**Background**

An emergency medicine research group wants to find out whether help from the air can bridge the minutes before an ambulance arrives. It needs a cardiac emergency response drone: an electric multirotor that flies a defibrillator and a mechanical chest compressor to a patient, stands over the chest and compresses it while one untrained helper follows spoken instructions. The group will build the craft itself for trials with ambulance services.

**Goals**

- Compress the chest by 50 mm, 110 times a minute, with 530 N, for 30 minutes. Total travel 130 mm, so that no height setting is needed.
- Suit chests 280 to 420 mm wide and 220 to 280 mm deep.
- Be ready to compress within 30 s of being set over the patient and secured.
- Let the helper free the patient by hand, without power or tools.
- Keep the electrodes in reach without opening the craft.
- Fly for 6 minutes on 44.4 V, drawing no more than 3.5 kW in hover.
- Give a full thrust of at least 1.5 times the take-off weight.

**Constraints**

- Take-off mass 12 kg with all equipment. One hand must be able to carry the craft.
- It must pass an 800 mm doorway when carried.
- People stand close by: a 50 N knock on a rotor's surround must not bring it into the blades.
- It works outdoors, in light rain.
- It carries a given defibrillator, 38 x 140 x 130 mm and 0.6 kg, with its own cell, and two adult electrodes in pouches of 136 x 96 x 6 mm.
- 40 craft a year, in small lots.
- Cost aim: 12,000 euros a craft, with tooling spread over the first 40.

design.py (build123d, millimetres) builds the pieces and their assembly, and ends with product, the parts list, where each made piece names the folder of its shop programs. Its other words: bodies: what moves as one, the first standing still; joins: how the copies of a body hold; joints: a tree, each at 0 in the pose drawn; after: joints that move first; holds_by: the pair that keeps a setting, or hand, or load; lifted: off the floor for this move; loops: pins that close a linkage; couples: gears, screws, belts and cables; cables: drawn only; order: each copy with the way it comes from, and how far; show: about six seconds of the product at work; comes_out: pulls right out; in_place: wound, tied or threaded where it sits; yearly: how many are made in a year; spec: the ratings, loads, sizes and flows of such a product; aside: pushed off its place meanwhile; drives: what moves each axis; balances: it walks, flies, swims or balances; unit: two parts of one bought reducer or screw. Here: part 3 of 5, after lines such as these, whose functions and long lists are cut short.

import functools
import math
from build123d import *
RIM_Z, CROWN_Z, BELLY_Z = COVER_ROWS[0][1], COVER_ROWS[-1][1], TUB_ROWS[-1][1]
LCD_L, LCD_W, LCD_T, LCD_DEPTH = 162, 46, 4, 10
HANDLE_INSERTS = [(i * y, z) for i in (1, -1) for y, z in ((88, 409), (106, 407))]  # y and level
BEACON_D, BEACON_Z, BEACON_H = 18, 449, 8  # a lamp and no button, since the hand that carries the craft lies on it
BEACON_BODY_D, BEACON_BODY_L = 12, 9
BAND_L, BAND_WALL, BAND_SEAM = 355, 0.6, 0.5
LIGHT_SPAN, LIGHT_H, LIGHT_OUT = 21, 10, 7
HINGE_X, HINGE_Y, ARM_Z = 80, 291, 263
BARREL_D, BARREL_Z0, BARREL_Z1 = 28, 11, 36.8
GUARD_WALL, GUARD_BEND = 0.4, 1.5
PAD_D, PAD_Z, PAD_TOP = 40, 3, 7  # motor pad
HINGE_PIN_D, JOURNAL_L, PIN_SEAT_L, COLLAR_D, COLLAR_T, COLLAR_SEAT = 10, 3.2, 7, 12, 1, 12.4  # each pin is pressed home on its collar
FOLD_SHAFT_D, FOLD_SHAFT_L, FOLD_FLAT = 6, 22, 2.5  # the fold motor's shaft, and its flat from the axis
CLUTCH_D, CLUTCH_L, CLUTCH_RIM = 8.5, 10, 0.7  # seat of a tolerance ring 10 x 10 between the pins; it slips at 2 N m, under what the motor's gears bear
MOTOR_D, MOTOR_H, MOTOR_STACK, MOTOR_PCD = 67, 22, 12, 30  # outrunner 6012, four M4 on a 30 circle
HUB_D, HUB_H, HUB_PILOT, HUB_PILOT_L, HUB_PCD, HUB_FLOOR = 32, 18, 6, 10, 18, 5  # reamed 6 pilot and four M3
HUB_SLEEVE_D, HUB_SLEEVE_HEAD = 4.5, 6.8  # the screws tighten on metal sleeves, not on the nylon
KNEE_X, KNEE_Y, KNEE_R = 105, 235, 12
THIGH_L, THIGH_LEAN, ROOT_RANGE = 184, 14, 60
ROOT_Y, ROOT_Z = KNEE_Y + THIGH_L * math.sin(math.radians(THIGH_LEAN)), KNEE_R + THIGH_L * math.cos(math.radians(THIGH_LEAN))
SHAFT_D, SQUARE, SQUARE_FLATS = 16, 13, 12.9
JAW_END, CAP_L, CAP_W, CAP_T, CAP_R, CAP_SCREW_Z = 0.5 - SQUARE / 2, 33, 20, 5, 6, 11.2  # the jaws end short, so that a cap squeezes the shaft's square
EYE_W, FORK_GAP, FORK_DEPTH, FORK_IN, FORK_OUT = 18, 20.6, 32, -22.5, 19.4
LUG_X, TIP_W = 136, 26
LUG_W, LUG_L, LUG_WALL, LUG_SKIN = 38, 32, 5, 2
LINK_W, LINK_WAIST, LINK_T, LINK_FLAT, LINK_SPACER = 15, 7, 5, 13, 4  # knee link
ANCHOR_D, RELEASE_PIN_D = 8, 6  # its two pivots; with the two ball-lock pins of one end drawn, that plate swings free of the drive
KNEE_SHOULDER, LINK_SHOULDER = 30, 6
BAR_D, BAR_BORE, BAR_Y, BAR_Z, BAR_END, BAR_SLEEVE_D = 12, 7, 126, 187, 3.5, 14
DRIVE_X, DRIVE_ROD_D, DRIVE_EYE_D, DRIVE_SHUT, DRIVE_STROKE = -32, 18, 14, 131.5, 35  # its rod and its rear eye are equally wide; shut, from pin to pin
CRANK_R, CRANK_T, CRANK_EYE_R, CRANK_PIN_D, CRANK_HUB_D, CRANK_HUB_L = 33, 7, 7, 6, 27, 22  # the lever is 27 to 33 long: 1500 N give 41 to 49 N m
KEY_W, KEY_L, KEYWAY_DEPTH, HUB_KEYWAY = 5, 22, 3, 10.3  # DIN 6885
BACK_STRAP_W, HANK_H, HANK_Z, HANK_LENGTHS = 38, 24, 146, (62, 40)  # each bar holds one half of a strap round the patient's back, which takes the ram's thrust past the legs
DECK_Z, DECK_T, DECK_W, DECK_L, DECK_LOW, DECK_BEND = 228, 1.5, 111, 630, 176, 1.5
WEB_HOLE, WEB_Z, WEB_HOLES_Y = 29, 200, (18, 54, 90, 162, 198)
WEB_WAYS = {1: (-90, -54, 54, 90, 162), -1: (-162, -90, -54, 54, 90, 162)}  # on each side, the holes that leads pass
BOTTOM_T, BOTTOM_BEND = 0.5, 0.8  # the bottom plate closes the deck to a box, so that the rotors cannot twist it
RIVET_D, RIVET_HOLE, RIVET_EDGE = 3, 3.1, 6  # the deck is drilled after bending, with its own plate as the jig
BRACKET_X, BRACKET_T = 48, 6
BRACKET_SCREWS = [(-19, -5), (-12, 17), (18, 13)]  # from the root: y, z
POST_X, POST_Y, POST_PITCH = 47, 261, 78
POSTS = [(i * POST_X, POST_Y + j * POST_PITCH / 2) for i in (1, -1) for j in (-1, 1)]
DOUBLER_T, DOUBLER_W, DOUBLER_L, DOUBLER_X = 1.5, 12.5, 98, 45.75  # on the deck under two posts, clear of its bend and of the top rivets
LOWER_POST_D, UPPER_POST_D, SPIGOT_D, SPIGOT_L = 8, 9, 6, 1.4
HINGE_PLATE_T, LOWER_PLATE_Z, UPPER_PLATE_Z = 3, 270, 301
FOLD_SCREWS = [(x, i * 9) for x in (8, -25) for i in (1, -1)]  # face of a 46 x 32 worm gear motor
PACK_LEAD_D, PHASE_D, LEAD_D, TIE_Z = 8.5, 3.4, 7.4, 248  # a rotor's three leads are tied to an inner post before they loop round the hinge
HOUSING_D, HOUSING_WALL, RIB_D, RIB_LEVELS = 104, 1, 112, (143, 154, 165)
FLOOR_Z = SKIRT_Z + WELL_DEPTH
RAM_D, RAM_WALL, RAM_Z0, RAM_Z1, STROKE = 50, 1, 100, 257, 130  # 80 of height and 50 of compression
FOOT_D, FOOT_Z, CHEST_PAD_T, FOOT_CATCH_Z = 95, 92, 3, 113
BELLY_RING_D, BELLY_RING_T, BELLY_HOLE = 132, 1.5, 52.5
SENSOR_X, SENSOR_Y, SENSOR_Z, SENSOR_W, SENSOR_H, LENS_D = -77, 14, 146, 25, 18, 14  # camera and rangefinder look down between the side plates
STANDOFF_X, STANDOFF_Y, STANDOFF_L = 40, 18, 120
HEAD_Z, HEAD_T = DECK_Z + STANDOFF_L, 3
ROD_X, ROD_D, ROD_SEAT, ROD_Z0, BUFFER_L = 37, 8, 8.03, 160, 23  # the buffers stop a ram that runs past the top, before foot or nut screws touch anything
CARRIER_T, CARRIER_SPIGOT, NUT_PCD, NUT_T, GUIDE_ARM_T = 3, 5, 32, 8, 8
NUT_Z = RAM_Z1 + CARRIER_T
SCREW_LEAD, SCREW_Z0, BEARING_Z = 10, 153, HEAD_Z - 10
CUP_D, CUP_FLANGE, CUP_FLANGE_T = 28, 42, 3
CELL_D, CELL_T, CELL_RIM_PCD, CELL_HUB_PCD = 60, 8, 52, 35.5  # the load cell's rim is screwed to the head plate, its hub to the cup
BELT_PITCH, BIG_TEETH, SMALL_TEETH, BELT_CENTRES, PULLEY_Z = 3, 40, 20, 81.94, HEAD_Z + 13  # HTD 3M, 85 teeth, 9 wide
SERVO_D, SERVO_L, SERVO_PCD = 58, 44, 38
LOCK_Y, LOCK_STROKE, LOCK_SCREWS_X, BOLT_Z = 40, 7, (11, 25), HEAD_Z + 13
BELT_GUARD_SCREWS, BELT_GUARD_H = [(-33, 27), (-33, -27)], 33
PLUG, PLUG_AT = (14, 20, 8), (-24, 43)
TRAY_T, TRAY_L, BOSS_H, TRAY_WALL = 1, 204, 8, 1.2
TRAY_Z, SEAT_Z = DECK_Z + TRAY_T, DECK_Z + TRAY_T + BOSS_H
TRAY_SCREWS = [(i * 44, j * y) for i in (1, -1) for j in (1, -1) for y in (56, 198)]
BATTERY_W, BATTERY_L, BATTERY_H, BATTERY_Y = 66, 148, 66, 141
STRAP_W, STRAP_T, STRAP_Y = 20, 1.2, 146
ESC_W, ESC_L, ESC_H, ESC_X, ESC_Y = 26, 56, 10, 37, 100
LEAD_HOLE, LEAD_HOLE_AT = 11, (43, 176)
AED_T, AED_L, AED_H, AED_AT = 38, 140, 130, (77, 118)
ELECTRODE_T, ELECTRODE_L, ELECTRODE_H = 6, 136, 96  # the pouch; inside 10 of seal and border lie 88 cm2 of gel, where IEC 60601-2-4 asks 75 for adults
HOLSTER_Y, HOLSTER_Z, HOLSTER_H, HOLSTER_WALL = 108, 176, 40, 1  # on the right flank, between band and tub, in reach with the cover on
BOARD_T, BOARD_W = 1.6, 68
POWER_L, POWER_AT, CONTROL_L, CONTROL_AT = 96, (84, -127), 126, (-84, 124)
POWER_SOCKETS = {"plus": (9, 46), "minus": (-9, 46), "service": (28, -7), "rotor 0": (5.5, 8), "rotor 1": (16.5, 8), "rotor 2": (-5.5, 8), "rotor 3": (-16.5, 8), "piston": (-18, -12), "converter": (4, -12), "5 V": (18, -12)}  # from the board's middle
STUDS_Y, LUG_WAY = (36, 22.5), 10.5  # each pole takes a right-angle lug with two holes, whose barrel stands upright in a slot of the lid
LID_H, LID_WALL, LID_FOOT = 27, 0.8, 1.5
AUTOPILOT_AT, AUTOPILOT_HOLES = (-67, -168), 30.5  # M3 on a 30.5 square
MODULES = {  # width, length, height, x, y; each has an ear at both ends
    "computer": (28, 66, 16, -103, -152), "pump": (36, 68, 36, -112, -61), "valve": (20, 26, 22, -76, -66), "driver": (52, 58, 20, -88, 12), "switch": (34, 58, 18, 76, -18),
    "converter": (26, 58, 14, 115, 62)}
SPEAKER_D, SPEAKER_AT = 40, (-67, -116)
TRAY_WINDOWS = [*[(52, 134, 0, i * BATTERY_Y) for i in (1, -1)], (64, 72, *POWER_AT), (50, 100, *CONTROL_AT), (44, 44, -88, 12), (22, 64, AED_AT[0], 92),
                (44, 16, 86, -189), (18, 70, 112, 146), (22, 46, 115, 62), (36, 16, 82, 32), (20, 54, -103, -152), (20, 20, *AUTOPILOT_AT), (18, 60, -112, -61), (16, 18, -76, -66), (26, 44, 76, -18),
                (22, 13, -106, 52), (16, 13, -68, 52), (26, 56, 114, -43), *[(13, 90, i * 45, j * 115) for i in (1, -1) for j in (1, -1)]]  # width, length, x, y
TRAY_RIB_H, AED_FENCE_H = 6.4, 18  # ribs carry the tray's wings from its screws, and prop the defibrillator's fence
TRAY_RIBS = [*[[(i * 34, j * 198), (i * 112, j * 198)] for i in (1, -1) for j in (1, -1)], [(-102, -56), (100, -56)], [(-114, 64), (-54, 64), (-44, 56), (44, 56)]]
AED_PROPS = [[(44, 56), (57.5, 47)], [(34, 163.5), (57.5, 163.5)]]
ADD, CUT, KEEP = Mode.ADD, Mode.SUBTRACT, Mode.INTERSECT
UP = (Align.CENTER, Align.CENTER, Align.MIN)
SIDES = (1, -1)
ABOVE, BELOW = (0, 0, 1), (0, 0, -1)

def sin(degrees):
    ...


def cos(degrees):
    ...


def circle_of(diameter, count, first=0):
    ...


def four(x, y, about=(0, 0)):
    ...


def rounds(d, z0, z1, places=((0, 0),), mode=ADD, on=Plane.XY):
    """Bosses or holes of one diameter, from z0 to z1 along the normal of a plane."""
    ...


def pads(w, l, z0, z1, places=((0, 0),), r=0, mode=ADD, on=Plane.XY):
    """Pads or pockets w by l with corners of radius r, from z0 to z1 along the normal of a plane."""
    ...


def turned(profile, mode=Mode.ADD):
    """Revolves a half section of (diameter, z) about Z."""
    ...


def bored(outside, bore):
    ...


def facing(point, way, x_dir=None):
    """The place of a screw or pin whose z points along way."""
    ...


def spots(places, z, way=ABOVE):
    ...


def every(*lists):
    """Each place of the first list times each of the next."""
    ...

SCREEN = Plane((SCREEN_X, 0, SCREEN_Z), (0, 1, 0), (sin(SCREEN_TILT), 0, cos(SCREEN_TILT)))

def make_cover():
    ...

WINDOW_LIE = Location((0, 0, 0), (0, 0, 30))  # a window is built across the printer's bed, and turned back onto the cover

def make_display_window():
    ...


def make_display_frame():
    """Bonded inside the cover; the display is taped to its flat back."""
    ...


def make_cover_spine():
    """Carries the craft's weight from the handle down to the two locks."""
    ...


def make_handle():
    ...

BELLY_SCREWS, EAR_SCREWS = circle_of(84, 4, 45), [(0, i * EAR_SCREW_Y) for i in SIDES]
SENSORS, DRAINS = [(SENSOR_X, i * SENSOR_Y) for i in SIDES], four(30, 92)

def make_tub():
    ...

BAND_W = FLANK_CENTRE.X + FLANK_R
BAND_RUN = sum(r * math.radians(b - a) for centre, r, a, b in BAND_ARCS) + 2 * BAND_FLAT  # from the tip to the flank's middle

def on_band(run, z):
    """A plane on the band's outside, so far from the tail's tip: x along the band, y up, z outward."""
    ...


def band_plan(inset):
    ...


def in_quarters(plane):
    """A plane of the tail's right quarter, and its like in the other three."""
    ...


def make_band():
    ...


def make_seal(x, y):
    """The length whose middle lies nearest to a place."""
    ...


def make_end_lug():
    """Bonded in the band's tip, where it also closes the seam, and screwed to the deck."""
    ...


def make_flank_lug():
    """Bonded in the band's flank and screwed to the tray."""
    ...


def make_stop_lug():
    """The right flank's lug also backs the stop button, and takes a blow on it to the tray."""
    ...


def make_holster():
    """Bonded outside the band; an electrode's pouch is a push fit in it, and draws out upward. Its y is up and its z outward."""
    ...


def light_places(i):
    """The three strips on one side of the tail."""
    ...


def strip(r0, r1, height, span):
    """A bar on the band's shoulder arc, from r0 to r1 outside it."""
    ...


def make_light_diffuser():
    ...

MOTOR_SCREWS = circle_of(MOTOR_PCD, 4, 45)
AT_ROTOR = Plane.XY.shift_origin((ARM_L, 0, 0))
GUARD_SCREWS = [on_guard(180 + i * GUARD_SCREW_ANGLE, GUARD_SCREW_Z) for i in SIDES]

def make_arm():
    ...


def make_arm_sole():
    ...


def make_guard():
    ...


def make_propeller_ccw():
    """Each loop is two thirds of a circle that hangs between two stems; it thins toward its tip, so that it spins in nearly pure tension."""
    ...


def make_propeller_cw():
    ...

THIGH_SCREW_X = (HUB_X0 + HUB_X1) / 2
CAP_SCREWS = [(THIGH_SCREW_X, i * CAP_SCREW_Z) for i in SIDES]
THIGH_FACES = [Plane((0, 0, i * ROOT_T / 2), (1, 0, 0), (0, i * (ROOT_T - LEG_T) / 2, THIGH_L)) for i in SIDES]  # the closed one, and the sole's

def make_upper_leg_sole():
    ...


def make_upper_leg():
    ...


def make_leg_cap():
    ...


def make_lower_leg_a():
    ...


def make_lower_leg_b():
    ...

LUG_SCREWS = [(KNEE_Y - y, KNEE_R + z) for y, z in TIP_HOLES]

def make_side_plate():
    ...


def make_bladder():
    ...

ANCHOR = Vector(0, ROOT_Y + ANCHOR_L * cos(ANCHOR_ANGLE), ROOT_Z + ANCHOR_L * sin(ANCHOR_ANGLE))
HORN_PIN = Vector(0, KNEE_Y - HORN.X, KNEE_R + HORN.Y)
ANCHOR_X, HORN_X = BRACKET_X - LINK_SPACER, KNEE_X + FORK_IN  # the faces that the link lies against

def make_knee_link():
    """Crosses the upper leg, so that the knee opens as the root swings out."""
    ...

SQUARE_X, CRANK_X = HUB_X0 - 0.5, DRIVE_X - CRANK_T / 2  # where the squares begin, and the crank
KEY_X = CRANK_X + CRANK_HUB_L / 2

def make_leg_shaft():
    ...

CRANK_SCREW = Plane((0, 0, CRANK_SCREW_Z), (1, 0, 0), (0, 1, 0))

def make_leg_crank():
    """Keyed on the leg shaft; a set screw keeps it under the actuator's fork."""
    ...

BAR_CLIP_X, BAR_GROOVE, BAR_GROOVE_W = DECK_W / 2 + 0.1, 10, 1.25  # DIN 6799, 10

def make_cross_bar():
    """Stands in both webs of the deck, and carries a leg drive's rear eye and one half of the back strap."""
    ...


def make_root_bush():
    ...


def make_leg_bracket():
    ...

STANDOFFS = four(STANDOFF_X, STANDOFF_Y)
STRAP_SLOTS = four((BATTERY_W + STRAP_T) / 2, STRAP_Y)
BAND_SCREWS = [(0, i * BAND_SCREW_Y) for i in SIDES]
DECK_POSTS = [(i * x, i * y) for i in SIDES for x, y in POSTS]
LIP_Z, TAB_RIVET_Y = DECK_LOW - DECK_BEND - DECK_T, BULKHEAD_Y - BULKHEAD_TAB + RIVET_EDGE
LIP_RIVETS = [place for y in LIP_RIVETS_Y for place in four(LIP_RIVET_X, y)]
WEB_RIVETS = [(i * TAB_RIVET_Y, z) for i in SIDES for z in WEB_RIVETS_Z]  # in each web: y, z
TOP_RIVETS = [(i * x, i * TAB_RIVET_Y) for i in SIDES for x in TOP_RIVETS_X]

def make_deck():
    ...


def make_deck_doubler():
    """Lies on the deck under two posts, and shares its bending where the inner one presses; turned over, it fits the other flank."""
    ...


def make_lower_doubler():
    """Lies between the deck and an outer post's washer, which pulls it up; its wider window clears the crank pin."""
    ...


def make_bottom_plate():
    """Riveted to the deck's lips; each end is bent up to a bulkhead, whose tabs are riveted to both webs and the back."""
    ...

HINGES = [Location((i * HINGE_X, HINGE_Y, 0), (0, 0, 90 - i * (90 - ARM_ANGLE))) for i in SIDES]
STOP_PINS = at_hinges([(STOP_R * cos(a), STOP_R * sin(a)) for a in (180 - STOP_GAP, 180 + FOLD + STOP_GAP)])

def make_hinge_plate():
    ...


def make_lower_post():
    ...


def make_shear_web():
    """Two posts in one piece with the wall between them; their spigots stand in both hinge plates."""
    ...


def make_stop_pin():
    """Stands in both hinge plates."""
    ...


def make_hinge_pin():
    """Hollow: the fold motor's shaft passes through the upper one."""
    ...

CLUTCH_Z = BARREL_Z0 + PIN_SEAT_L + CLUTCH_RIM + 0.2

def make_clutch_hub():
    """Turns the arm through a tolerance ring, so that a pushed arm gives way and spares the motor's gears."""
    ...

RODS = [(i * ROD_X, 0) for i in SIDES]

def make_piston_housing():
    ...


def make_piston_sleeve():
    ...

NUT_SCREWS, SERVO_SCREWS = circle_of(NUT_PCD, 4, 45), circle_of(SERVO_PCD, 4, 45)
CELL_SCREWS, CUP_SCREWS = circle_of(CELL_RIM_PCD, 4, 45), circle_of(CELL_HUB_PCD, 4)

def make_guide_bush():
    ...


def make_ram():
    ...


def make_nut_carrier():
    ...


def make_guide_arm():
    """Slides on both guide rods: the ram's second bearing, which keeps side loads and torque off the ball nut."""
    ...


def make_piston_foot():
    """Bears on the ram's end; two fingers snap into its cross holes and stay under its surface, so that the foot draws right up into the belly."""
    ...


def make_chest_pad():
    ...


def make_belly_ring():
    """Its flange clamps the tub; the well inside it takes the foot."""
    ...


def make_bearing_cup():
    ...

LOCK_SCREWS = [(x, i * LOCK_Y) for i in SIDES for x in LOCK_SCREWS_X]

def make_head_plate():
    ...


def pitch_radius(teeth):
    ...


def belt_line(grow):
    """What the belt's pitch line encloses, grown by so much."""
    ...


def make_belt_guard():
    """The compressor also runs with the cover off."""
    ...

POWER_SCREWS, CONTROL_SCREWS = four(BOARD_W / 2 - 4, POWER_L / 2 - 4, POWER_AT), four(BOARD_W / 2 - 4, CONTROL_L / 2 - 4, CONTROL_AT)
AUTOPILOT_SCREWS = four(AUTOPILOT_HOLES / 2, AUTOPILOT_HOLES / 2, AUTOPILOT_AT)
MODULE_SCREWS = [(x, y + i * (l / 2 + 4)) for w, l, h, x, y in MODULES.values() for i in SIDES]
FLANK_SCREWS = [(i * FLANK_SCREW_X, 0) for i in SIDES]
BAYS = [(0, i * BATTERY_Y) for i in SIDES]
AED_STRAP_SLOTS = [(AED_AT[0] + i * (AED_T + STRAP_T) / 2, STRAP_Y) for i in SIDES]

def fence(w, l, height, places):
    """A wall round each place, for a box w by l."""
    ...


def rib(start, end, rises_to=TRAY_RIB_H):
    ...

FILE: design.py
def make_equipment_tray():
    bosses = TRAY_SCREWS + POWER_SCREWS + CONTROL_SCREWS + AUTOPILOT_SCREWS + MODULE_SCREWS + FLANK_SCREWS
    with BuildPart() as tray:
        extrude(Plane.XY.offset(DECK_Z) * band_plan(4), amount=TRAY_T + 4, dir=(0, 0, 1))
        pads(2 * BAND_W, 2 * TRAY_L, DECK_Z, SEAT_Z, mode=KEEP)
        extrude(Plane.XY.offset(TRAY_Z) * band_plan(4 + TRAY_WALL), amount=4, dir=(0, 0, 1), mode=CUT)
        for corners in TRAY_RIBS:
            for start, end in zip(corners, corners[1:]):
                rib(start, end)
        for start, end in AED_PROPS:
            rib(start, end, AED_FENCE_H)
        fence(BATTERY_W, BATTERY_L, 8, BAYS)
        fence(AED_T, AED_L, AED_FENCE_H, [AED_AT])
        rounds(SPEAKER_D + 3.6, DECK_Z, TRAY_Z + 4, [SPEAKER_AT])
        rounds(SPEAKER_D + 0.4, TRAY_Z, TRAY_Z + 4, [SPEAKER_AT], CUT)
        rounds(SPEAKER_D - 5, DECK_Z, TRAY_Z, [SPEAKER_AT], CUT)
        rounds(7, DECK_Z, SEAT_Z, bosses)
        rounds(2.3, DECK_Z, SEAT_Z, bosses, CUT)
        rounds(HOUSING_D + 1, DECK_Z, TRAY_Z, mode=CUT)
        rounds(LEAD_HOLE + 6, DECK_Z, TRAY_Z, four(*LEAD_HOLE_AT), CUT)
        pads(5, STRAP_W + 4, DECK_Z, TRAY_Z + 40, STRAP_SLOTS + AED_STRAP_SLOTS, mode=CUT)
        for w, l, x, y in TRAY_WINDOWS:
            pads(w, l, DECK_Z, TRAY_Z, [(x, y)], 6, CUT)
    return tray.part


def bare_board(length):
    with BuildPart() as board:
        with BuildSketch():
            RectangleRounded(BOARD_W, length, 2)
            with GridLocations(BOARD_W - 8, length - 8, 2, 2):
                Circle(1.6, mode=CUT)
        extrude(amount=BOARD_T)
    return board.part

def make_power_lid():
    """Keeps fingers, tools and rain off the studs and the 44 V copper; the board's four screws hold it."""
    corners, barrels = four(BOARD_W / 2 - 4, POWER_L / 2 - 4), [POWER_SOCKETS[pole] for pole in ("plus", "minus")]
    notches = four(BOARD_W / 2, POWER_L / 2)
    with BuildPart() as lid:
        pads(BOARD_W + 2 * LID_WALL, POWER_L + 2 * LID_WALL, 0, LID_H + LID_WALL, r=2)
        with BuildSketch():
            Rectangle(BOARD_W, POWER_L)
            with Locations(*notches):
                RectangleRounded(15 + 2 * LID_WALL, 15 + 2 * LID_WALL, 3 + LID_WALL, mode=CUT)
        extrude(amount=LID_H, mode=CUT)
        pads(15, 15, LID_FOOT, LID_H + LID_WALL, notches, 3, CUT)
        rounds(3.4, 0, 2, corners, CUT)
        pads(1.2, 32, 5, LID_H, [(0, POWER_L / 2 - 16)])  # between the poles
        pads(LUG_WAY, 2 * LUG_WAY, 0, LID_H + LID_WALL, [(x, y + LUG_WAY / 2) for x, y in barrels], 4, CUT)
        pads(BOARD_W + 4, 3, 8, 20, [(0, y) for y in range(-36, -9, 6)], mode=CUT)  # vents
    return lid.part


def make_power_board():
    return bare_board(POWER_L)


def make_control_board():
    return bare_board(CONTROL_L)


# ---------------------------------------------------------------- bought units but for the defibrillator, electrodes, lights and leg drives
def make_rotor_motor_base():
    with BuildPart() as base:
        with BuildSketch():
            Circle(24.5)
            with PolarLocations(25.5, 4):
                Circle(8, mode=CUT)
        extrude(amount=4)
        rounds(20, 0, MOTOR_H - 4.8)  # tube with its two ball bearings
        rounds(10.1, 0, MOTOR_H, mode=CUT)
        rounds(4, 0, 4, MOTOR_SCREWS, CUT)
    return base.part


def make_rotor_motor_windings():
    with BuildPart() as windings:
        with BuildSketch(Plane.XY.offset(5)):
            Circle(30)
            Circle(10, mode=CUT)
            with PolarLocations(26, 12):
                Rectangle(15, 2, mode=CUT)
        extrude(amount=MOTOR_STACK)
    return windings.part


def make_rotor_motor_bell():
    with BuildPart() as bell:
        turned([(0, 0.5), (10, 0.5), (10, MOTOR_H - 4.5), (26, MOTOR_H - 4.5), (26, MOTOR_H - 2.5), (60.5, MOTOR_H - 2.5), (60.5, 4.5), (MOTOR_D, 4.5), (MOTOR_D, MOTOR_H - 2),
                (MOTOR_D - 2, MOTOR_H - 1), (26, MOTOR_H - 1), (26, MOTOR_H), (HUB_PILOT, MOTOR_H), (HUB_PILOT, MOTOR_H + 4.5), (HUB_PILOT - 1, MOTOR_H + 5), (0, MOTOR_H + 5)])
        rounds(13, MOTOR_H - 3, MOTOR_H, circle_of(45, 6), CUT)
        rounds(3, MOTOR_H - 4.5, MOTOR_H, circle_of(HUB_PCD, 4), CUT)
    return bell.part


def make_fold_motor():
    with BuildPart() as motor:
        pads(46, 32, -25, 0, [(-8.5, 0)], 3)
        rounds(10, 0, 0.8)
        rounds(24.4, -62.5, -31.5, [(0, -12.5)], on=Plane.YZ)
        rounds(20, -70, -62.5, [(0, -12.5)], on=Plane.YZ)  # encoder
        rounds(6.1, -24, 1, mode=CUT)
        rounds(9.2, -4.1, -1.9, mode=CUT)
        rounds(3, -6, 0, FOLD_SCREWS, CUT)
    return motor.part


def make_fold_motor_shaft():
    with BuildPart() as shaft:
        turned([(0, -23.9), (FOLD_SHAFT_D, -23.9), (FOLD_SHAFT_D, FOLD_SHAFT_L - 0.5), (FOLD_SHAFT_D - 1, FOLD_SHAFT_L), (0, FOLD_SHAFT_L)])
        rounds(9, -4, -2)  # collar behind the front bearing
        pads(2, 8, 8, FOLD_SHAFT_L, [(FOLD_FLAT + 1, 0)], mode=CUT)
    return shaft.part


def make_leg_drive():
    """Its z is the axis of its rear eye, and its x that of the rod; the motor lies beside the tube."""
    gears, tube, beside = (12, 38), DRIVE_SHUT - 25.5, 31
    with BuildPart() as drive:
        pads(gears[0] + 14, 20, -DRIVE_ROD_D / 2, DRIVE_ROD_D / 2, [(gears[0] / 2 - 3, 0)], 9)
        with BuildSketch(Plane.YZ.offset(gears[0])):
            with Locations((0, beside / 2 + 1)):
                RectangleRounded(33, 2 * beside + 2, 15)
        extrude(amount=gears[1] - gears[0])
        rounds(26, gears[1], tube, on=Plane.YZ)
        rounds(32, gears[1], tube - 12, [(0, beside)], on=Plane.YZ)
        rounds(DRIVE_ROD_D + 0.2, gears[1], tube, mode=CUT, on=Plane.YZ)
        rounds(DRIVE_EYE_D, -DRIVE_ROD_D, DRIVE_ROD_D, mode=CUT)
    return drive.part


def make_leg_drive_output():
    """The rod, from the pin of its fork."""
    with BuildPart() as output:
        rounds(DRIVE_ROD_D, 38.5 - DRIVE_SHUT, CRANK_EYE_R, on=Plane.YZ)
        pads(2 * DRIVE_SHUT, DRIVE_ROD_D + 0.2, -DRIVE_ROD_D, DRIVE_ROD_D, [(CRANK_EYE_R - DRIVE_SHUT, 0)], 9, KEEP)
        pads(44, 2 * DRIVE_ROD_D, -CRANK_T / 2 - 0.2, CRANK_T / 2 + 0.2, mode=CUT)
        rounds(CRANK_PIN_D + 0.1, -DRIVE_ROD_D, DRIVE_ROD_D, mode=CUT)
    return output.part


def make_key():
    with BuildPart() as key:
        with BuildSketch(Plane.YZ.offset(SHAFT_D / 2 - KEYWAY_DEPTH)):
            SlotOverall(KEY_L, KEY_W, rotation=90)
        extrude(amount=KEY_W)
    return key.part


PULLEY_TURN, FLAT_R = 135, 2.5  # each pulley's first set screw bears on a flat


def pulley_flat(z0, z1):
    pads(2, 8, z0, z1, [(FLAT_R + 1, 0)], mode=CUT, on=Plane.XY.rotated((0, 0, PULLEY_TURN)))


def make_ball_screw():
    with BuildPart() as screw:
        turned([(0, SCREW_Z0), (11, SCREW_Z0), (12, SCREW_Z0 + 0.5), (12, BEARING_Z), (8, BEARING_Z), (8, PULLEY_Z - 0.5), (6, PULLEY_Z - 0.5), (6, PULLEY_Z + 20), (0, PULLEY_Z + 20)])
        rounds(5, SCREW_Z0, SCREW_Z0 + 12, mode=CUT)
        pulley_flat(PULLEY_Z + 0.5, PULLEY_Z + 20)
    return screw.part


def make_ball_nut():
    with BuildPart() as nut:
        turned([(12.1, -24), (23, -24), (24, -23.5), (24, 0), (40, 0), (40, NUT_T), (12.1, NUT_T)])
        rounds(4.5, 0, NUT_T, NUT_SCREWS, CUT)
    return nut.part


def make_piston_motor():
    with BuildPart() as motor:
        turned([(0, -SERVO_L), (44, -SERVO_L), (44, 6 - SERVO_L), (SERVO_D, 6 - SERVO_L), (SERVO_D, -1), (SERVO_D - 2, 0), (14, 0), (14, 1.5), (6.1, 1.5), (6.1, -36), (0, -36)])
        rounds(4, -8, 0, SERVO_SCREWS, CUT)
    return motor.part


def make_piston_motor_shaft():
    with BuildPart() as shaft:
        rounds(6, -35.9, PULLEY_Z + 20 - HEAD_Z)
        pulley_flat(PULLEY_Z - HEAD_Z, PULLEY_Z + 20 - HEAD_Z)
    return shaft.part


PULLEY_HUB, PULLEY_FLANGE, PULLEY_FACE, BELT_W = 7.5, 1.2, 10.3, 9
PULLEY_HUBS = {BIG_TEETH: (28, 5, 8), SMALL_TEETH: (14, 3, 4)}  # diameter, thread and length of the two set screws
BELT_Z = PULLEY_Z + PULLEY_HUB + PULLEY_FLANGE + PULLEY_FACE / 2


def make_pulley(teeth):
    tip, face = pitch_radius(teeth) - 0.38, PULLEY_HUB + PULLEY_FLANGE
    hub, screw, _ = PULLEY_HUBS[teeth]
    with BuildPart() as pulley:
        with BuildSketch(Plane.XY.offset(face)):
            Circle(tip)
            with PolarLocations(tip - 0.3, teeth):
                Circle(0.95, mode=CUT)
        extrude(amount=PULLEY_FACE)
        rounds(hub, 0, face)
        if teeth == SMALL_TEETH:  # its flanges guide the belt, which slides on over the bare large pulley
            for z in (PULLEY_HUB, face + PULLEY_FACE):
                rounds(2 * tip + 4.6, z, z + PULLEY_FLANGE)
        rounds(6, 0, 2 * face + PULLEY_FACE, mode=CUT)
        for side in (Plane.YZ, Plane.YZ.rotated((0, 0, 90))):
            rounds(screw, 0, hub, [(0, PULLEY_HUB / 2)], CUT, side)
    return pulley.part


def make_belt():
    """Drawn from its back to the land between its teeth."""
    with BuildPart() as belt:
        extrude(belt_line(0.8), amount=BELT_W / 2, both=True)
        extrude(belt_line(-0.38), amount=BELT_W / 2, both=True, mode=CUT)
    return belt.part


def make_load_cell():
    """A hub that stands proud below, a rim that stands proud above, and the gauged web between them."""
    hub, rim = CUP_FLANGE, CUP_FLANGE + 4
    with BuildPart() as cell:
        turned([(CUP_D + 0.2, 0), (hub, 0), (hub, 3), (rim, 3), (rim, 0.5), (CELL_D, 0.5), (CELL_D, CELL_T), (rim, CELL_T), (rim, CELL_T - 3), (hub, CELL_T - 3), (hub, CELL_T - 1), (CUP_D + 0.2, CELL_T - 1)])
        rounds(4, 0, CELL_T, CELL_SCREWS, CUT)
        rounds(3, 0, CELL_T, CUP_SCREWS, CUT)
    return cell.part


def make_lock():
    with BuildPart() as lock:
        pads(28, 26, 0, 17, [(18, 0)], 2)
        pads(26, 9.2, BOLT_Z - HEAD_Z - HEAD_T - 3.6, BOLT_Z - HEAD_Z - HEAD_T + 3.6, [(13, 0)], mode=CUT)
        rounds(3, 0, 6, [(x, 0) for x in LOCK_SCREWS_X], CUT)
    return lock.part


def make_lock_bolt():
    tip = 4 - LOCK_STROKE
    with BuildPart() as bolt:
        with BuildSketch(Plane.XZ):
            Polygon((tip, -3.5), (26 - LOCK_STROKE, -3.5), (26 - LOCK_STROKE, 3.5), (tip + 5, 3.5), (tip, -2.5), align=None)
        extrude(amount=4.5, both=True)
    return bolt.part


def make_box(w, l, h, r=1.5):
    with BuildPart() as box:
        pads(w, l, 0, h, r=r)
        chamfer(box.faces().sort_by(Axis.Z)[-1].edges(), min(r / 2, 1.5))
    return box.part


PACK_PLUG, PACK_PLUG_Y = (44, 30, 14), 84  # QS8, mated


def make_battery():
    with BuildPart() as battery:
        add(make_box(BATTERY_W, BATTERY_L, BATTERY_H, 3))
        pads(*PACK_PLUG[:2], BATTERY_H, BATTERY_H + PACK_PLUG[2], [(0, PACK_PLUG_Y - BATTERY_Y)], 2)
    return battery.part


def make_module(name):
    w, l, h = MODULES[name][:3]
    with BuildPart() as module:
        if name == "pump":
            pads(w - 8, l, 0, h / 2)
            rounds(w, -l / 2, l / 2, [(0, h / 2 + 0.2)], on=Plane.XZ)
        else:
            add(make_box(w, l, h))
        pads(10, l + 15, 0, 2, r=2)
        rounds(3.4, 0, 2, [(0, i * (l / 2 + 4)) for i in SIDES], CUT)
    return module.part


def make_autopilot():
    with BuildPart() as autopilot:
        pads(38, 38, 0, 2, r=3)
        pads(22, 34, 2, 10, r=1)
        rounds(3.4, 0, 2, four(AUTOPILOT_HOLES / 2, AUTOPILOT_HOLES / 2), CUT)
    return autopilot.part


def make_sensor():
    with BuildPart() as sensor:
        add(make_box(SENSOR_W, SENSOR_W, SENSOR_H))
        rounds(LENS_D, -4, 0)
    return sensor.part


def make_speaker():
    with BuildPart() as speaker:
        turned([(0, 1.5), (SPEAKER_D - 6, 0), (SPEAKER_D, 0), (SPEAKER_D, 2), (20, 5), (20, 9), (0, 9)])
    return speaker.part


def make_stop_button():
    with BuildPart() as button:
        turned([(0, -28), (15, -28), (15, -12), (16, -12), (16, 0), (22, 0), (22, 5), (16, 5), (16, 11), (30, 12), (30, 17), (22, 21), (0, 22)])
    return button.part


def make_defibrillator():
    with BuildPart() as aed:
        pads(AED_T, AED_L, 0, AED_H)
        fillet(aed.edges(), 4)
        pads(14, 12, AED_H - 1, AED_H + 3, [(4, -48)], 2)  # socket of the electrodes
    return aed.part


def make_electrode():
    with BuildPart() as electrode:
        pads(ELECTRODE_L, ELECTRODE_H, 0.5, 0.5 + ELECTRODE_T, [(0, ELECTRODE_H / 2)], 4)
    return electrode.part


def make_strap(w, h):
    """Hook-and-loop strap round a bundle w by h."""
    with BuildPart() as strap:
        pads(w + 2 * STRAP_T, h + 2 * STRAP_T, -STRAP_W / 2, STRAP_W / 2, [(0, h / 2)], STRAP_T, on=Plane.XZ)
        pads(w, h, -STRAP_W / 2, STRAP_W / 2, [(0, h / 2)], mode=CUT, on=Plane.XZ)
    return strap.part


def make_back_strap(length):
    """A sewn loop round the cross bar's sleeve, and under it the rest, folded in its keeper with its half of the buckle."""
    drop, edges = BAR_Z - HANK_Z, (-BACK_STRAP_W / 2, BACK_STRAP_W / 2)
    with BuildPart() as strap:
        rounds(BAR_SLEEVE_D + 2 * STRAP_T, *edges, on=Plane.YZ)
        pads(2 * STRAP_T, drop - HANK_H + 3, *edges, [(0, (HANK_H - drop - 3) / 2)], on=Plane.YZ)
        pads(length, HANK_H, *edges, [(length / 2 - STRAP_T, HANK_H / 2 - drop)], 3, on=Plane.YZ)
        rounds(BAR_SLEEVE_D, *edges, mode=CUT, on=Plane.YZ)
    return strap.part


def make_display():
    with BuildPart() as display:
        pads(LCD_L, LCD_W, -LCD_DEPTH - LCD_T, -LCD_DEPTH, on=SCREEN)
    return display.part


def make_led_tape():
    return strip(0.05, 1.8, 5, LIGHT_SPAN - 2)


def make_beacon():
    with BuildPart() as beacon:
        Cylinder(BEACON_D / 2, BEACON_H, align=UP)
        fillet(beacon.edges().sort_by(Axis.Z)[-1], 3.5)
        rounds(BEACON_BODY_D, 0.2 - BEACON_BODY_L, 0)
    return beacon.part


RELEASE_GRIP = LINK_SHOULDER - FORK_GAP / 2 - FORK_IN


def make_release_pin():
    """Its button lets the two balls sink; the pull ring is left out."""
    d = RELEASE_PIN_D - 0.04
    with BuildPart() as pin:
        turned([(0, -RELEASE_GRIP - 6), (d - 1.5, -RELEASE_GRIP - 6), (d, -RELEASE_GRIP - 5), (d, 0), (11, 0), (11, 2), (8, 4), (8, 10), (14, 12), (14, 14), (5, 14), (5, 17), (0, 17)])
        with Locations(*[(i * 2.35, 0, -RELEASE_GRIP - 0.9) for i in SIDES]):
            Sphere(1.1)
    return pin.part


# ---------------------------------------------------------------- standard parts
def make_screw(d, length, head_d, head_h, key, top=None):
    """Socket or pan head screw; top: the diameter that a domed head narrows to."""
    with BuildPart() as screw:
        turned([(0, -length), (0.8 * d, -length), (d, 0.12 * d - length), (d, 0), (head_d, 0), *([(head_d, 0.15 * head_h), (0.85 * head_d, 0.6 * head_h), (top, head_h)] if top else [(head_d, 0.9 * head_h), (0.9 * head_d, head_h)]), (0, head_h)])
        hex_socket(key, head_h, 0.55 * head_h)
    return screw.part


def hex_socket(key, z, depth):
    with BuildSketch(Plane.XY.offset(z)) as socket:
        RegularPolygon(key / 2, 6, major_radius=False)
    extrude(socket.sketch, amount=-depth, mode=CUT)


def make_cap_screw(d, length):
    return make_screw(d, length, *{3: (5.5, 3, 2.5), 4: (7, 4, 3), 5: (8.5, 5, 4)}[d])


def make_button_screw(d, length):
    return make_screw(d, length, *{3: (5.7, 1.65, 2, 2.6), 4: (7.6, 2.2, 2.5, 3.2), 5: (9.5, 2.75, 3, 4)}[d])


def make_tapping_screw():
    with BuildPart() as screw:
        turned([(0, -9.5), (0.6, -9.5), (2.9, -7.2), (2.9, 0), (5.5, 0), (5.5, 1.4), (3.6, 2.4), (0, 2.4)])
        for w, l in ((2.8, 0.7), (0.7, 2.8)):
            pads(w, l, 1.2, 2.4, mode=CUT)
    return screw.part


def make_countersunk_screw(d, length):
    with BuildPart() as screw:
        turned([(0, -length), (0.8 * d, -length), (d, 0.1 * d - length), (d, -0.62 * d), (2.24 * d, 0), (0, 0)])
        hex_socket({3: 2, 4: 2.5}[d], 0, 0.4 * d)
    return screw.part


def make_set_screw(d, length):
    with BuildPart() as screw:
        turned([(0, -length), (0.77 * d, -length), (d, 0.12 * d - length), (d, 0), (0, 0)])
        hex_socket(d / 2, 0, 2)
    return screw.part


def make_shoulder_screw(d, length, thread, thread_l, head_d, head_h):
    with BuildPart() as screw:
        turned([(0, -length - thread_l), (thread, -length - thread_l), (thread, -length), (d - 0.03, -length), (d - 0.03, 0), (head_d, 0), (head_d, head_h - 0.5), (head_d - 1, head_h), (0, head_h)])
        hex_socket(d / 2, head_h, 3)
    return screw.part


def make_ring(bore, outside, height, z0=0):
    with BuildPart() as ring:
        turned(bored([(outside, z0), (outside, z0 + height)], bore))
    return ring.part


def make_flanged_bush(bore, outside, length, flange):
    """The flange, 1 thick, lies on z = 0."""
    with BuildPart() as bush:
        turned(bored([(outside, 1 - length), (outside, 0), (flange, 0), (flange, 1)], bore + 0.06))
    return bush.part


def make_hub_sleeve():
    with BuildPart() as sleeve:
        turned(bored([(HUB_SLEEVE_D - 0.4, 0), (HUB_SLEEVE_D + 0.05, 0.4), (HUB_SLEEVE_D + 0.05, HUB_FLOOR), (HUB_SLEEVE_HEAD, HUB_FLOOR), (HUB_SLEEVE_HEAD, HUB_FLOOR + 1)], 3.3))
    return sleeve.part


def make_grommet(hole, overlap):
    """A split nylon channel on the edge of a hole in the deck, whose outer face is z = 0."""
    flange, lip = hole + 2 * overlap, 0.8
    with BuildPart() as grommet:
        turned(bored([(flange, -DECK_T - lip), (flange, -DECK_T), (hole, -DECK_T), (hole, 0), (flange, 0), (flange, lip)], hole - 2))
        pads(flange / 2, 0.6, -5, 5, [(hole / 2, 0)], mode=CUT)
    return grommet.part


def make_cable_tie():
    """Round a post, and a lead that lies at +x of it."""
    with BuildPart() as tie:
        with BuildSketch():
            for grow, mode in ((2, ADD), (0, CUT)):
                SlotCenterPoint((LEAD_D / 2, 0), (LEAD_D, 0), LOWER_POST_D + grow, mode=mode)
            with Locations((LEAD_D / 2, -LOWER_POST_D / 2 - 2.5)):
                Rectangle(4.5, 4)
        extrude(amount=1.25, both=True)
    return tie.part


def make_hexagon(bore, flats, height):
    with BuildPart() as nut:
        with BuildSketch():
            RegularPolygon(flats / 2, 6, major_radius=False)
            Circle(bore / 2, mode=CUT)
        extrude(amount=height)
    return nut.part


def make_standoff():
    with BuildPart() as standoff:
        with BuildSketch():
            RegularPolygon(3.5, 6, major_radius=False)
        extrude(amount=STANDOFF_L)
        rounds(4, -8, 0)
        rounds(4, STANDOFF_L - 10, STANDOFF_L, mode=CUT)
    return standoff.part


def make_clinch_nut():
    with BuildPart() as nut:
        turned(bored([(5.4, -0.9), (5.4, 0), (7.9, 0), (7.9, 2)], 4))
    return nut.part


def make_blind_rivet():
    """As set in the deck and the bottom plate, in one with what stays of its mandrel."""
    grip = DECK_T + BOTTOM_T
    with BuildPart() as rivet:
        turned([(0, -grip - 4.2), (2.8, -grip - 4.2), (3.2, -grip - 3), (4.3, -grip - 1.2), (4.3, -grip), (RIVET_D, -grip), (RIVET_D, 0), (6.3, 0), (6.3, 0.45), (4, 1.1), (2, 1.3), (2, 0.4), (0, 0.4)])
    return rivet.part


def make_split_ring(bore, outside, height, gap):
    """A circlip, an E-clip or a tolerance ring, whose waves are left out."""
    with BuildPart() as ring:
        add(make_ring(bore, outside, height))
        pads(outside, gap, 0, height, [(outside / 2, 0)], mode=CUT)
    return ring.part


CRANK_PIN_GRIP = DRIVE_ROD_D + 0.3


def make_crank_pin():
    d, grip = CRANK_PIN_D - 0.04, CRANK_PIN_GRIP
    with BuildPart() as pin:
        turned([(0, -grip - 2.5), (d - 1, -grip - 2.5), (d, -grip - 2), (d, -grip - 0.75), (5, -grip - 0.75), (5, -grip), (d, -grip), (d, 0), (10, 0), (10, 2), (0, 2)])
    return pin.part


def make_guide_rod():
    with BuildPart() as rod:
        Cylinder(ROD_D / 2, HEAD_Z + HEAD_T - ROD_Z0, align=UP)
        chamfer(rod.edges().filter_by(GeomType.CIRCLE), 0.4)
        Hole(ROD_D / 2 - 1.5)
    return rod.part


# ---------------------------------------------------------------- places
def lifted(z):
    return [Location((0, 0, z))]


def across(point, x, way=1):
    """At -x and +x beside a point of the middle plane, facing outward (1) or inward (-1)."""
    return [facing(Vector(point) + Vector(i * x, 0, 0), (i * way, 0, 0), (0, 1, 0)) for i in SIDES]


def in_hub(teeth):
    """A pulley's two set screws: one on the flat, one on the round."""
    length = PULLEY_HUBS[teeth][2]
    return [facing((FLAT_R + length, 0, PULLEY_HUB / 2), (1, 0, 0)), facing((0, 3 + length, PULLEY_HUB / 2), (0, 1, 0))]


ENDS = [Location(), Location((0, 0, 0), (0, 0, 180))]  # tail and nose, or right and left
PIVOTS = every(ENDS, HINGES)
ARMS = every(PIVOTS, lifted(ARM_Z))
ROTORS = every(ARMS, [AT_ROTOR.location])
HUBS = every(ROTORS, lifted(PAD_TOP + MOTOR_H))
LOWER_TOP, UPPER_TOP, HEAD_TOP = LOWER_PLATE_Z + HINGE_PLATE_T, UPPER_PLATE_Z + HINGE_PLATE_T, HEAD_Z + HEAD_T
UNDER_DECK, MIDDLE = DECK_Z - DECK_T, [(0, 0)]
LIGHT_PLACES = every(ENDS, light_places(1) + light_places(-1))
ROOT, KNEE = Vector(0, ROOT_Y, ROOT_Z), Vector(0, KNEE_Y, KNEE_R)
THIGH_WAY = (KNEE - ROOT).normalized()
THIGHS = every(ENDS, [facing(ROOT, (0, i * cos(THIGH_LEAN), -i * sin(THIGH_LEAN)), (i, 0, 0)) for i in SIDES])
SHAFTS = every(ENDS, [facing(ROOT, (1, 0, 0), THIGH_WAY)])
BAR, CRANK_PIN, BESIDE = Vector(0, BAR_Y, BAR_Z), ROOT - THIGH_WAY * CRANK_R, Vector(DRIVE_X, 0, 0)
BARS, CRANKS = every(ENDS, [facing(BAR, (1, 0, 0), ABOVE)]), every(SHAFTS, lifted(CRANK_X))
DRIVES, FORKS = (every(ENDS, [facing(at + BESIDE, (1, 0, 0), CRANK_PIN - BAR)]) for at in (BAR, CRANK_PIN))
DRIVE_OUT = (CRANK_PIN - BAR).length - DRIVE_SHUT
BAR_SLEEVES = [(DECK_T - DECK_W / 2 + 0.25, DRIVE_X - DRIVE_ROD_D / 2 - 0.25), (DRIVE_X + DRIVE_ROD_D / 2 + 0.25, DECK_W / 2 - DECK_T - 0.25)]  # from, to: on each side of the drive's eye
LINKS = every(ENDS, [facing(ANCHOR + Vector(i * (ANCHOR_X - LINK_SHOULDER / 2), 0, 0), (i, 0, 0), HORN_PIN - ANCHOR) for i in SIDES])
LOCKS, SERVO_AT = [(0, i * LOCK_Y) for i in SIDES], [(-BELT_CENTRES, 0)]
SERVO_BOLTS = [(x - BELT_CENTRES, y) for x, y in SERVO_SCREWS]
PULLEYS = [Location((x, y, PULLEY_Z), (0, 0, PULLEY_TURN)) for x, y in MIDDLE + SERVO_AT]
MODULE_AT = {name: Location((x, y, SEAT_Z)) for name, (w, l, h, x, y) in MODULES.items()}
HOLSTERS = [plane.location for plane in in_quarters(on_band(BAND_RUN - HOLSTER_Y, HOLSTER_Z))[:2]]
BOARD_TOP = SEAT_Z + BOARD_T

if __name__ == "__main__":
    tapping_screw, washer, rivet = make_tapping_screw(), make_ring(4.3, 9, 0.8), make_blind_rivet()
    assembly = Compound(children=[
        Location() * make_deck(),  # Deck-1
        *spots(four(*LEAD_HOLE_AT), DECK_Z) * make_grommet(LEAD_HOLE, 2),  # Grommet
        *[facing((i * DECK_W / 2, y, WEB_Z), (i, 0, 0), ABOVE) for i in SIDES for y in WEB_WAYS[i]] * make_grommet(WEB_HOLE, 2.5),  # Grommet strip
        Location() * make_bottom_plate(),  # Bottom plate-1
        *spots(LIP_RIVETS, LIP_Z - BOTTOM_T, BELOW) * rivet,  # Lip rivet
        *[at for y, z in WEB_RIVETS for at in across((0, y, z), DECK_W / 2)] * rivet,  # Web rivet
        *spots(TOP_RIVETS, DECK_Z) * rivet,  # Top rivet
        Location() * make_tub(),  # Tub-1
        Location() * make_band(),  # Band-1
        Location() * make_cover(),  # Cover-1
        Location() * make_handle(),  # Handle-1
        Location() * make_cover_spine(),  # Cover spine-1
        *[facing((0, y, z), BELOW) for y, z in HANDLE_INSERTS] * make_ring(4, 5, 6, -6),  # Handle insert
        *[facing((0, y, z - 10), BELOW) for y, z in HANDLE_INSERTS] * make_cap_screw(4, 16),  # Handle screw
        Location((0, 0, BEACON_Z)) * make_beacon(),  # Beacon-1
        *every(ENDS, [WINDOW_LIE]) * make_display_window(),  # Display window
        *ENDS * make_display_frame(),  # Display frame
        *ENDS * make_display(),  # Display
        Location() * make_seal(-BAND_W, 0),  # Flank seal-1
        Location() * make_seal(BAND_W, -BAND_W),  # Long flank seal-1
        Location() * make_seal(BAND_W, BAND_W),  # Short flank seal-1
        *ENDS * make_seal(0, -BAND_L),  # End seal
        *ENDS * make_end_lug(),  # End lug
        ENDS[1] * make_flank_lug(),  # Flank lug-1
        ENDS[0] * make_stop_lug(),  # Stop lug-1
        *HOLSTERS * make_holster(),  # Holster
        *spots(BAND_SCREWS, UNDER_DECK, BELOW) * make_clinch_nut(),  # Clinch nut
        *spots(BAND_SCREWS, DECK_Z + 3) * make_button_screw(4, 8),  # End lug screw
        *spots(FLANK_SCREWS, SEAT_Z + 2.5) * tapping_screw,  # Flank lug screw
        *LIGHT_PLACES * make_light_diffuser(),  # Light diffuser
        *LIGHT_PLACES * make_led_tape(),  # LED tape

        *ARMS * make_arm(),  # Arm
        *ARMS * make_arm_sole(),  # Arm sole
        *ROTORS * make_guard(),  # Guard
        *every(ROTORS, [plane.offset(-GUARD_WALL).reverse().location for plane in GUARD_SCREWS]) * make_button_screw(3, 10),  # Guard screw
        *every(ROTORS, lifted(PAD_TOP)) * make_rotor_motor_base(),  # Rotor motor base
        *every(ROTORS, lifted(PAD_TOP)) * make_rotor_motor_windings(),  # Rotor motor stator
        *every(ROTORS, lifted(PAD_TOP)) * make_rotor_motor_bell(),  # Rotor motor bell
        *every(ROTORS, spots(MOTOR_SCREWS, PAD_Z, BELOW)) * make_countersunk_screw(4, 8),  # Rotor motor screw
        *HUBS[0::2] * make_propeller_ccw(),  # Propeller ccw
        *HUBS[1::2] * make_propeller_cw(),  # Propeller cw
        *every(HUBS, spots(circle_of(HUB_PCD, 4), 0)) * make_hub_sleeve(),  # Hub sleeve
        *every(HUBS, spots(circle_of(HUB_PCD, 4), HUB_FLOOR + 1)) * make_cap_screw(3, 10),  # Hub screw
        *every(ARMS, spots(MIDDLE, BARREL_Z0, BELOW) + spots(MIDDLE, BARREL_Z1)) * make_hinge_pin(),  # Hinge pin
        *every(ARMS, lifted(CLUTCH_Z)) * make_clutch_hub(),  # Clutch hub
        *every(ARMS, lifted(CLUTCH_Z + 0.1)) * make_split_ring(CLUTCH_D - 0.04, HINGE_PIN_D + 0.04, CLUTCH_L - 0.2, 1),  # Clutch ring
        *every(ENDS, lifted(LOWER_PLATE_Z) + lifted(UPPER_PLATE_Z)) * make_hinge_plate(),  # Hinge plate
        *every(PIVOTS, spots(MIDDLE, LOWER_TOP)) * make_flanged_bush(HINGE_PIN_D, 12, 4, 18),  # Lower hinge bush

        *every(PIVOTS, spots(MIDDLE, UPPER_PLATE_Z, BELOW)) * make_flanged_bush(HINGE_PIN_D, 12, 4, 18),  # Upper hinge bush
        *every(ENDS, spots(STOP_PINS, LOWER_TOP)) * make_stop_pin(),  # Stop pin
        *every(ENDS, spots(MIDDLE, DECK_Z) + spots(MIDDLE, DECK_Z + DOUBLER_T, BELOW)) * make_deck_doubler(),  # Deck doubler
        *spots(DECK_POSTS, DECK_Z + DOUBLER_T) * make_lower_post(),  # Lower post
        *every(ENDS, [Location((x, y, TIE_Z), (0, 0, turn)) for (x, y), turn in zip(POSTS[::2], (0, 180))]) * make_cable_tie(),  # Cable tie
        *every(ENDS, spots([(i * POST_X, POST_Y) for i in SIDES], LOWER_TOP)) * make_shear_web(),  # Shear web
        *every(ENDS, spots(MIDDLE, UNDER_DECK - DOUBLER_T) + spots(MIDDLE, UNDER_DECK, BELOW)) * make_lower_doubler(),  # Lower doubler
        *(spots(DECK_POSTS[::2], UNDER_DECK, BELOW) + spots(DECK_POSTS[1::2], UNDER_DECK - DOUBLER_T, BELOW)) * washer,  # Deck washer
        *(spots(DECK_POSTS[::2], UNDER_DECK - 0.8, BELOW) + spots(DECK_POSTS[1::2], UNDER_DECK - DOUBLER_T - 0.8, BELOW)) * make_cap_screw(4, 12),  # Lower post screw
        *spots(DECK_POSTS, UPPER_TOP) * make_ring(4.3, 12, 1.6),  # Post washer
        *spots(DECK_POSTS, UPPER_TOP + 1.6) * make_cap_screw(4, 45),  # Upper post screw
        *every(PIVOTS, spots(MIDDLE, UPPER_TOP, BELOW)) * make_fold_motor(),  # Fold motor
        *every(PIVOTS, spots(MIDDLE, UPPER_TOP, BELOW)) * make_fold_motor_shaft(),  # Fold motor shaft
        *every(PIVOTS, spots(FOLD_SCREWS, UPPER_PLATE_Z, BELOW)) * make_countersunk_screw(3, 8),  # Fold motor screw

        *THIGHS * make_upper_leg(),  # Upper leg
        *every(THIGHS, [THIGH_FACES[1].location]) * make_upper_leg_sole(),  # Upper leg sole
        *every(ENDS, [Location(KNEE - Vector(KNEE_X, 0, 0), (0, 0, 180))]) * make_lower_leg_a(),  # Lower leg A
        *every(ENDS, [Location(KNEE + Vector(KNEE_X, 0, 0), (0, 0, 180))]) * make_lower_leg_b(),  # Lower leg B
        *every(ENDS, across(KNEE, KNEE_X + EYE_W / 2) + across(KNEE, KNEE_X - EYE_W / 2, -1)) * make_flanged_bush(8, 10, 7.5, 15),  # Knee bush
        *every(ENDS, across(KNEE, KNEE_X - FORK_GAP / 2 + KNEE_SHOULDER)) * make_shoulder_screw(8, KNEE_SHOULDER, 6, 11, 13, 5.5),  # Knee screw
        *ENDS * make_side_plate(),  # Side plate
        *ENDS * make_bladder(),  # Bladder
        *every(ENDS, [at for y, z in LUG_SCREWS for at in across((0, y, z), LUG_X + LUG_W / 2)]) * make_button_screw(4, 12),  # Plate screw
        *LINKS * make_knee_link(),  # Knee link
        *every(ENDS, across(ANCHOR, ANCHOR_X)) * make_ring(6.2, 14, LINK_SPACER),  # Link spacer
        *every(ENDS, across(ANCHOR, ANCHOR_X - LINK_SHOULDER, -1)) * make_shoulder_screw(ANCHOR_D, LINK_SHOULDER, 6, 11, 13, 5.5),  # Anchor screw
        *every(ENDS, across(HORN_PIN, HORN_X - LINK_SHOULDER, -1)) * make_release_pin(),  # Release pin
        *every(ENDS, [Plane.YZ.shift_origin(ROOT).offset(x).location for x in (BRACKET_X, -BRACKET_X - BRACKET_T)]) * make_leg_bracket(),  # Leg bracket
        *every(ENDS, [at for y, z in BRACKET_SCREWS for at in across(ROOT + Vector(0, y, z), DECK_W / 2)]) * make_button_screw(5, 8),  # Bracket screw
        *BARS * make_cross_bar(),  # Cross bar
        *every(ENDS, [facing(BAR + Vector(i * BAR_CLIP_X, 0, 0), (i, 0, 0), BELOW) for i in SIDES]) * make_split_ring(BAR_GROOVE, 20, 1.2, 8.3),  # Bar clip
        *every(BARS, lifted(BAR_SLEEVES[0][0])) * make_ring(BAR_D + 0.2, BAR_SLEEVE_D, BAR_SLEEVES[0][1] - BAR_SLEEVES[0][0]),  # Short bar sleeve
        *every(BARS, lifted(BAR_SLEEVES[1][0])) * make_ring(BAR_D + 0.2, BAR_SLEEVE_D, BAR_SLEEVES[1][1] - BAR_SLEEVES[1][0]),  # Long bar sleeve
        ENDS[0] * Location(BAR) * make_back_strap(HANK_LENGTHS[0]),  # Long back strap-1
        ENDS[1] * Location(BAR) * make_back_strap(HANK_LENGTHS[1]),  # Short back strap-1
        *DRIVES * make_leg_drive(),  # Leg drive
        *DRIVES * make_ring(BAR_D + 0.06, DRIVE_EYE_D, DRIVE_ROD_D, -DRIVE_ROD_D / 2),  # Drive eye bush
        *FORKS * make_leg_drive_output(),  # Leg drive output
        *CRANKS * make_leg_crank(),  # Leg crank
        *every(CRANKS, [CRANK_SCREW.offset(SHAFT_D / 2 + 5).location]) * make_set_screw(4, 5),  # Crank set screw
        *every(FORKS, lifted(DRIVE_ROD_D / 2)) * make_crank_pin(),  # Crank pin
        *every(FORKS, spots(MIDDLE, DRIVE_ROD_D / 2 - CRANK_PIN_GRIP, BELOW)) * make_split_ring(5, 11, 0.7, 4.1),  # Crank pin clip
        *SHAFTS * make_leg_shaft(),  # Leg shaft
        *every(SHAFTS, lifted(KEY_X)) * make_key(),  # Key
        *every(ENDS, across(ROOT, DECK_W / 2)) * make_root_bush(),  # Root bush
        *every(THIGHS, [facing((THIGH_SCREW_X, -SQUARE / 2, 0), (0, -1, 0), (1, 0, 0))]) * make_leg_cap(),  # Leg cap
        *every(THIGHS, [facing((x, -SQUARE / 2 - CAP_T, z), (0, -1, 0)) for x, z in CAP_SCREWS]) * make_cap_screw(5, 16),  # Root screw

        Location() * make_piston_housing(),  # Piston housing-1
        *spots(STANDOFFS, UNDER_DECK) * make_ring(4, 5, 8, -8),  # Housing insert
        Location((0, 0, FLOOR_Z)) * make_guide_bush(),  # Guide bush-1
        Location((*SENSORS[0], SENSOR_Z)) * make_sensor(),  # Rangefinder-1
        Location((*SENSORS[1], SENSOR_Z)) * make_sensor(),  # Camera-1
        Location() * make_belly_ring(),  # Belly ring-1
        *(spots(BELLY_SCREWS, FLOOR_Z - BELLY_RING_T, BELOW) + spots(EAR_SCREWS, BELLY_Z, BELOW)) * tapping_screw,  # Tub screw
        *spots(STANDOFFS, DECK_Z) * make_standoff(),  # Standoff
        Location((0, 0, DECK_Z)) * make_piston_sleeve(),  # Piston sleeve-1
        Location((0, 0, HEAD_Z)) * make_head_plate(),  # Head plate-1
        *spots(STANDOFFS, HEAD_TOP) * make_cap_screw(4, 12),  # Head screw
        *spots(RODS, ROD_Z0) * make_guide_rod(),  # Guide rod
        *spots(RODS, HEAD_Z - BUFFER_L) * make_ring(ROD_D - 0.3, 12, BUFFER_L),  # Ram buffer
        Location((0, 0, HEAD_Z - CELL_T)) * make_load_cell(),  # Load cell-1
        Location((0, 0, BEARING_Z)) * make_bearing_cup(),  # Bearing cup-1
        *spots(CELL_SCREWS, HEAD_TOP) * make_cap_screw(4, 10),  # Cell screw
        *spots(CUP_SCREWS, HEAD_Z - CELL_T - CUP_FLANGE_T, BELOW) * make_cap_screw(3, 8),  # Cup screw
        *(lifted(BEARING_Z) + lifted(BEARING_Z + 7)) * make_ring(13.1, 22, 7),  # Bearing outer ring
        *(lifted(BEARING_Z) + lifted(BEARING_Z + 7)) * make_ring(8, 12.5, 7),  # Bearing inner ring
        Location((0, 0, BEARING_Z - 1)) * make_split_ring(19, 23, 1, 3),  # Circlip-1
        Location() * make_ball_screw(),  # Ball screw-1
        Location((0, 0, SCREW_Z0 - 1.2)) * make_ring(5.3, 15, 1.2),  # End stop-1
        facing((0, 0, SCREW_Z0 - 1.2), BELOW) * make_button_screw(5, 10),  # End stop screw-1
        Location((0, 0, BEARING_Z + 14)) * make_ring(8.1, 12, 4),  # Bearing spacer-1
        Location((0, 0, BEARING_Z + 18)) * make_hexagon(8, 13, 4),  # Bearing nut-1
        PULLEYS[0] * make_pulley(BIG_TEETH),  # Screw pulley-1
        PULLEYS[1] * make_pulley(SMALL_TEETH),  # Motor pulley-1
        *every(PULLEYS[:1], in_hub(BIG_TEETH)) * make_set_screw(*PULLEY_HUBS[BIG_TEETH][1:]),  # Large set screw
        *every(PULLEYS[1:], in_hub(SMALL_TEETH)) * make_set_screw(*PULLEY_HUBS[SMALL_TEETH][1:]),  # Small set screw
        Location((0, 0, BELT_Z)) * make_belt(),  # Belt-1
        Location((0, 0, HEAD_TOP)) * make_belt_guard(),  # Belt guard-1
        *spots(BELT_GUARD_SCREWS, HEAD_TOP + 12) * make_cap_screw(3, 16),  # Belt guard screw
        Location((*SERVO_AT[0], HEAD_Z)) * make_piston_motor(),  # Piston motor-1
        Location((*SERVO_AT[0], HEAD_Z)) * make_piston_motor_shaft(),  # Piston motor shaft-1
        *spots(SERVO_BOLTS, HEAD_TOP) * washer,  # Motor washer
        *spots(SERVO_BOLTS, HEAD_TOP + 0.8) * make_cap_screw(4, 10),  # Piston motor screw
        Location((0, 0, RAM_Z0)) * make_ram(),  # Ram-1
        Location((0, 0, RAM_Z1)) * make_nut_carrier(),  # Nut carrier-1
        Location((0, 0, NUT_Z)) * make_ball_nut(),  # Ball nut-1
        Location((0, 0, NUT_Z + NUT_T)) * make_guide_arm(),  # Guide arm-1
        *spots(NUT_SCREWS, NUT_Z + NUT_T + GUIDE_ARM_T) * make_cap_screw(4, 25),  # Nut screw
        Location((0, 0, FOOT_Z)) * make_piston_foot(),  # Piston foot-1
        Location((0, 0, FOOT_Z - CHEST_PAD_T)) * make_chest_pad(),  # Chest pad-1
        *spots(LOCKS, HEAD_TOP) * make_lock(),  # Cover lock
        *spots(LOCKS, BOLT_Z) * make_lock_bolt(),  # Lock bolt
        *spots(LOCK_SCREWS, HEAD_Z, BELOW) * make_button_screw(3, 8),  # Lock screw
        Location((*PLUG_AT, HEAD_TOP)) * make_box(*PLUG),  # Cover socket-1
        facing((*PLUG_AT, HEAD_TOP + 2 * PLUG[2]), BELOW, (1, 0, 0)) * make_box(*PLUG),  # Cover plug-1

        Location() * make_equipment_tray(),  # Equipment tray-1
        *spots(TRAY_SCREWS, UNDER_DECK, BELOW) * tapping_screw,  # Tray screw
        *every(ENDS, spots(BAYS[:1], TRAY_Z)) * make_battery(),  # Battery
        *spots([(0, i * STRAP_Y) for i in SIDES], UNDER_DECK) * make_strap(BATTERY_W, TRAY_Z + BATTERY_H - UNDER_DECK),  # Battery strap
        Location((*AED_AT, TRAY_Z)) * make_defibrillator(),  # Defibrillator-1
        Location((AED_AT[0], STRAP_Y, DECK_Z)) * make_strap(AED_T, TRAY_T + AED_H),  # Defibrillator strap-1
        HOLSTERS[0] * make_electrode(),  # Right electrode-1
        HOLSTERS[1] * make_electrode(),  # Left electrode-1
        *every(ENDS, spots([(i * ESC_X, ESC_Y) for i in SIDES], UNDER_DECK, BELOW)) * make_box(ESC_W, ESC_L, ESC_H),  # Speed controller
        Location((*POWER_AT, SEAT_Z)) * make_power_board(),  # Power board-1
        Location((*CONTROL_AT, SEAT_Z)) * make_control_board(),  # Control board-1
        Location((*POWER_AT, BOARD_TOP)) * make_power_lid(),  # Power lid-1
        *(spots(POWER_SCREWS, BOARD_TOP + LID_FOOT) + spots(CONTROL_SCREWS, BOARD_TOP)) * tapping_screw,  # Board screw
        Location((*AUTOPILOT_AT, SEAT_Z)) * make_autopilot(),  # Autopilot-1
        MODULE_AT["computer"] * make_module("computer"),  # Computer-1
        MODULE_AT["pump"] * make_module("pump"),  # Air pump-1
        MODULE_AT["valve"] * make_module("valve"),  # Air valve-1
        MODULE_AT["driver"] * make_module("driver"),  # Piston driver-1
        MODULE_AT["switch"] * make_module("switch"),  # Main switch-1
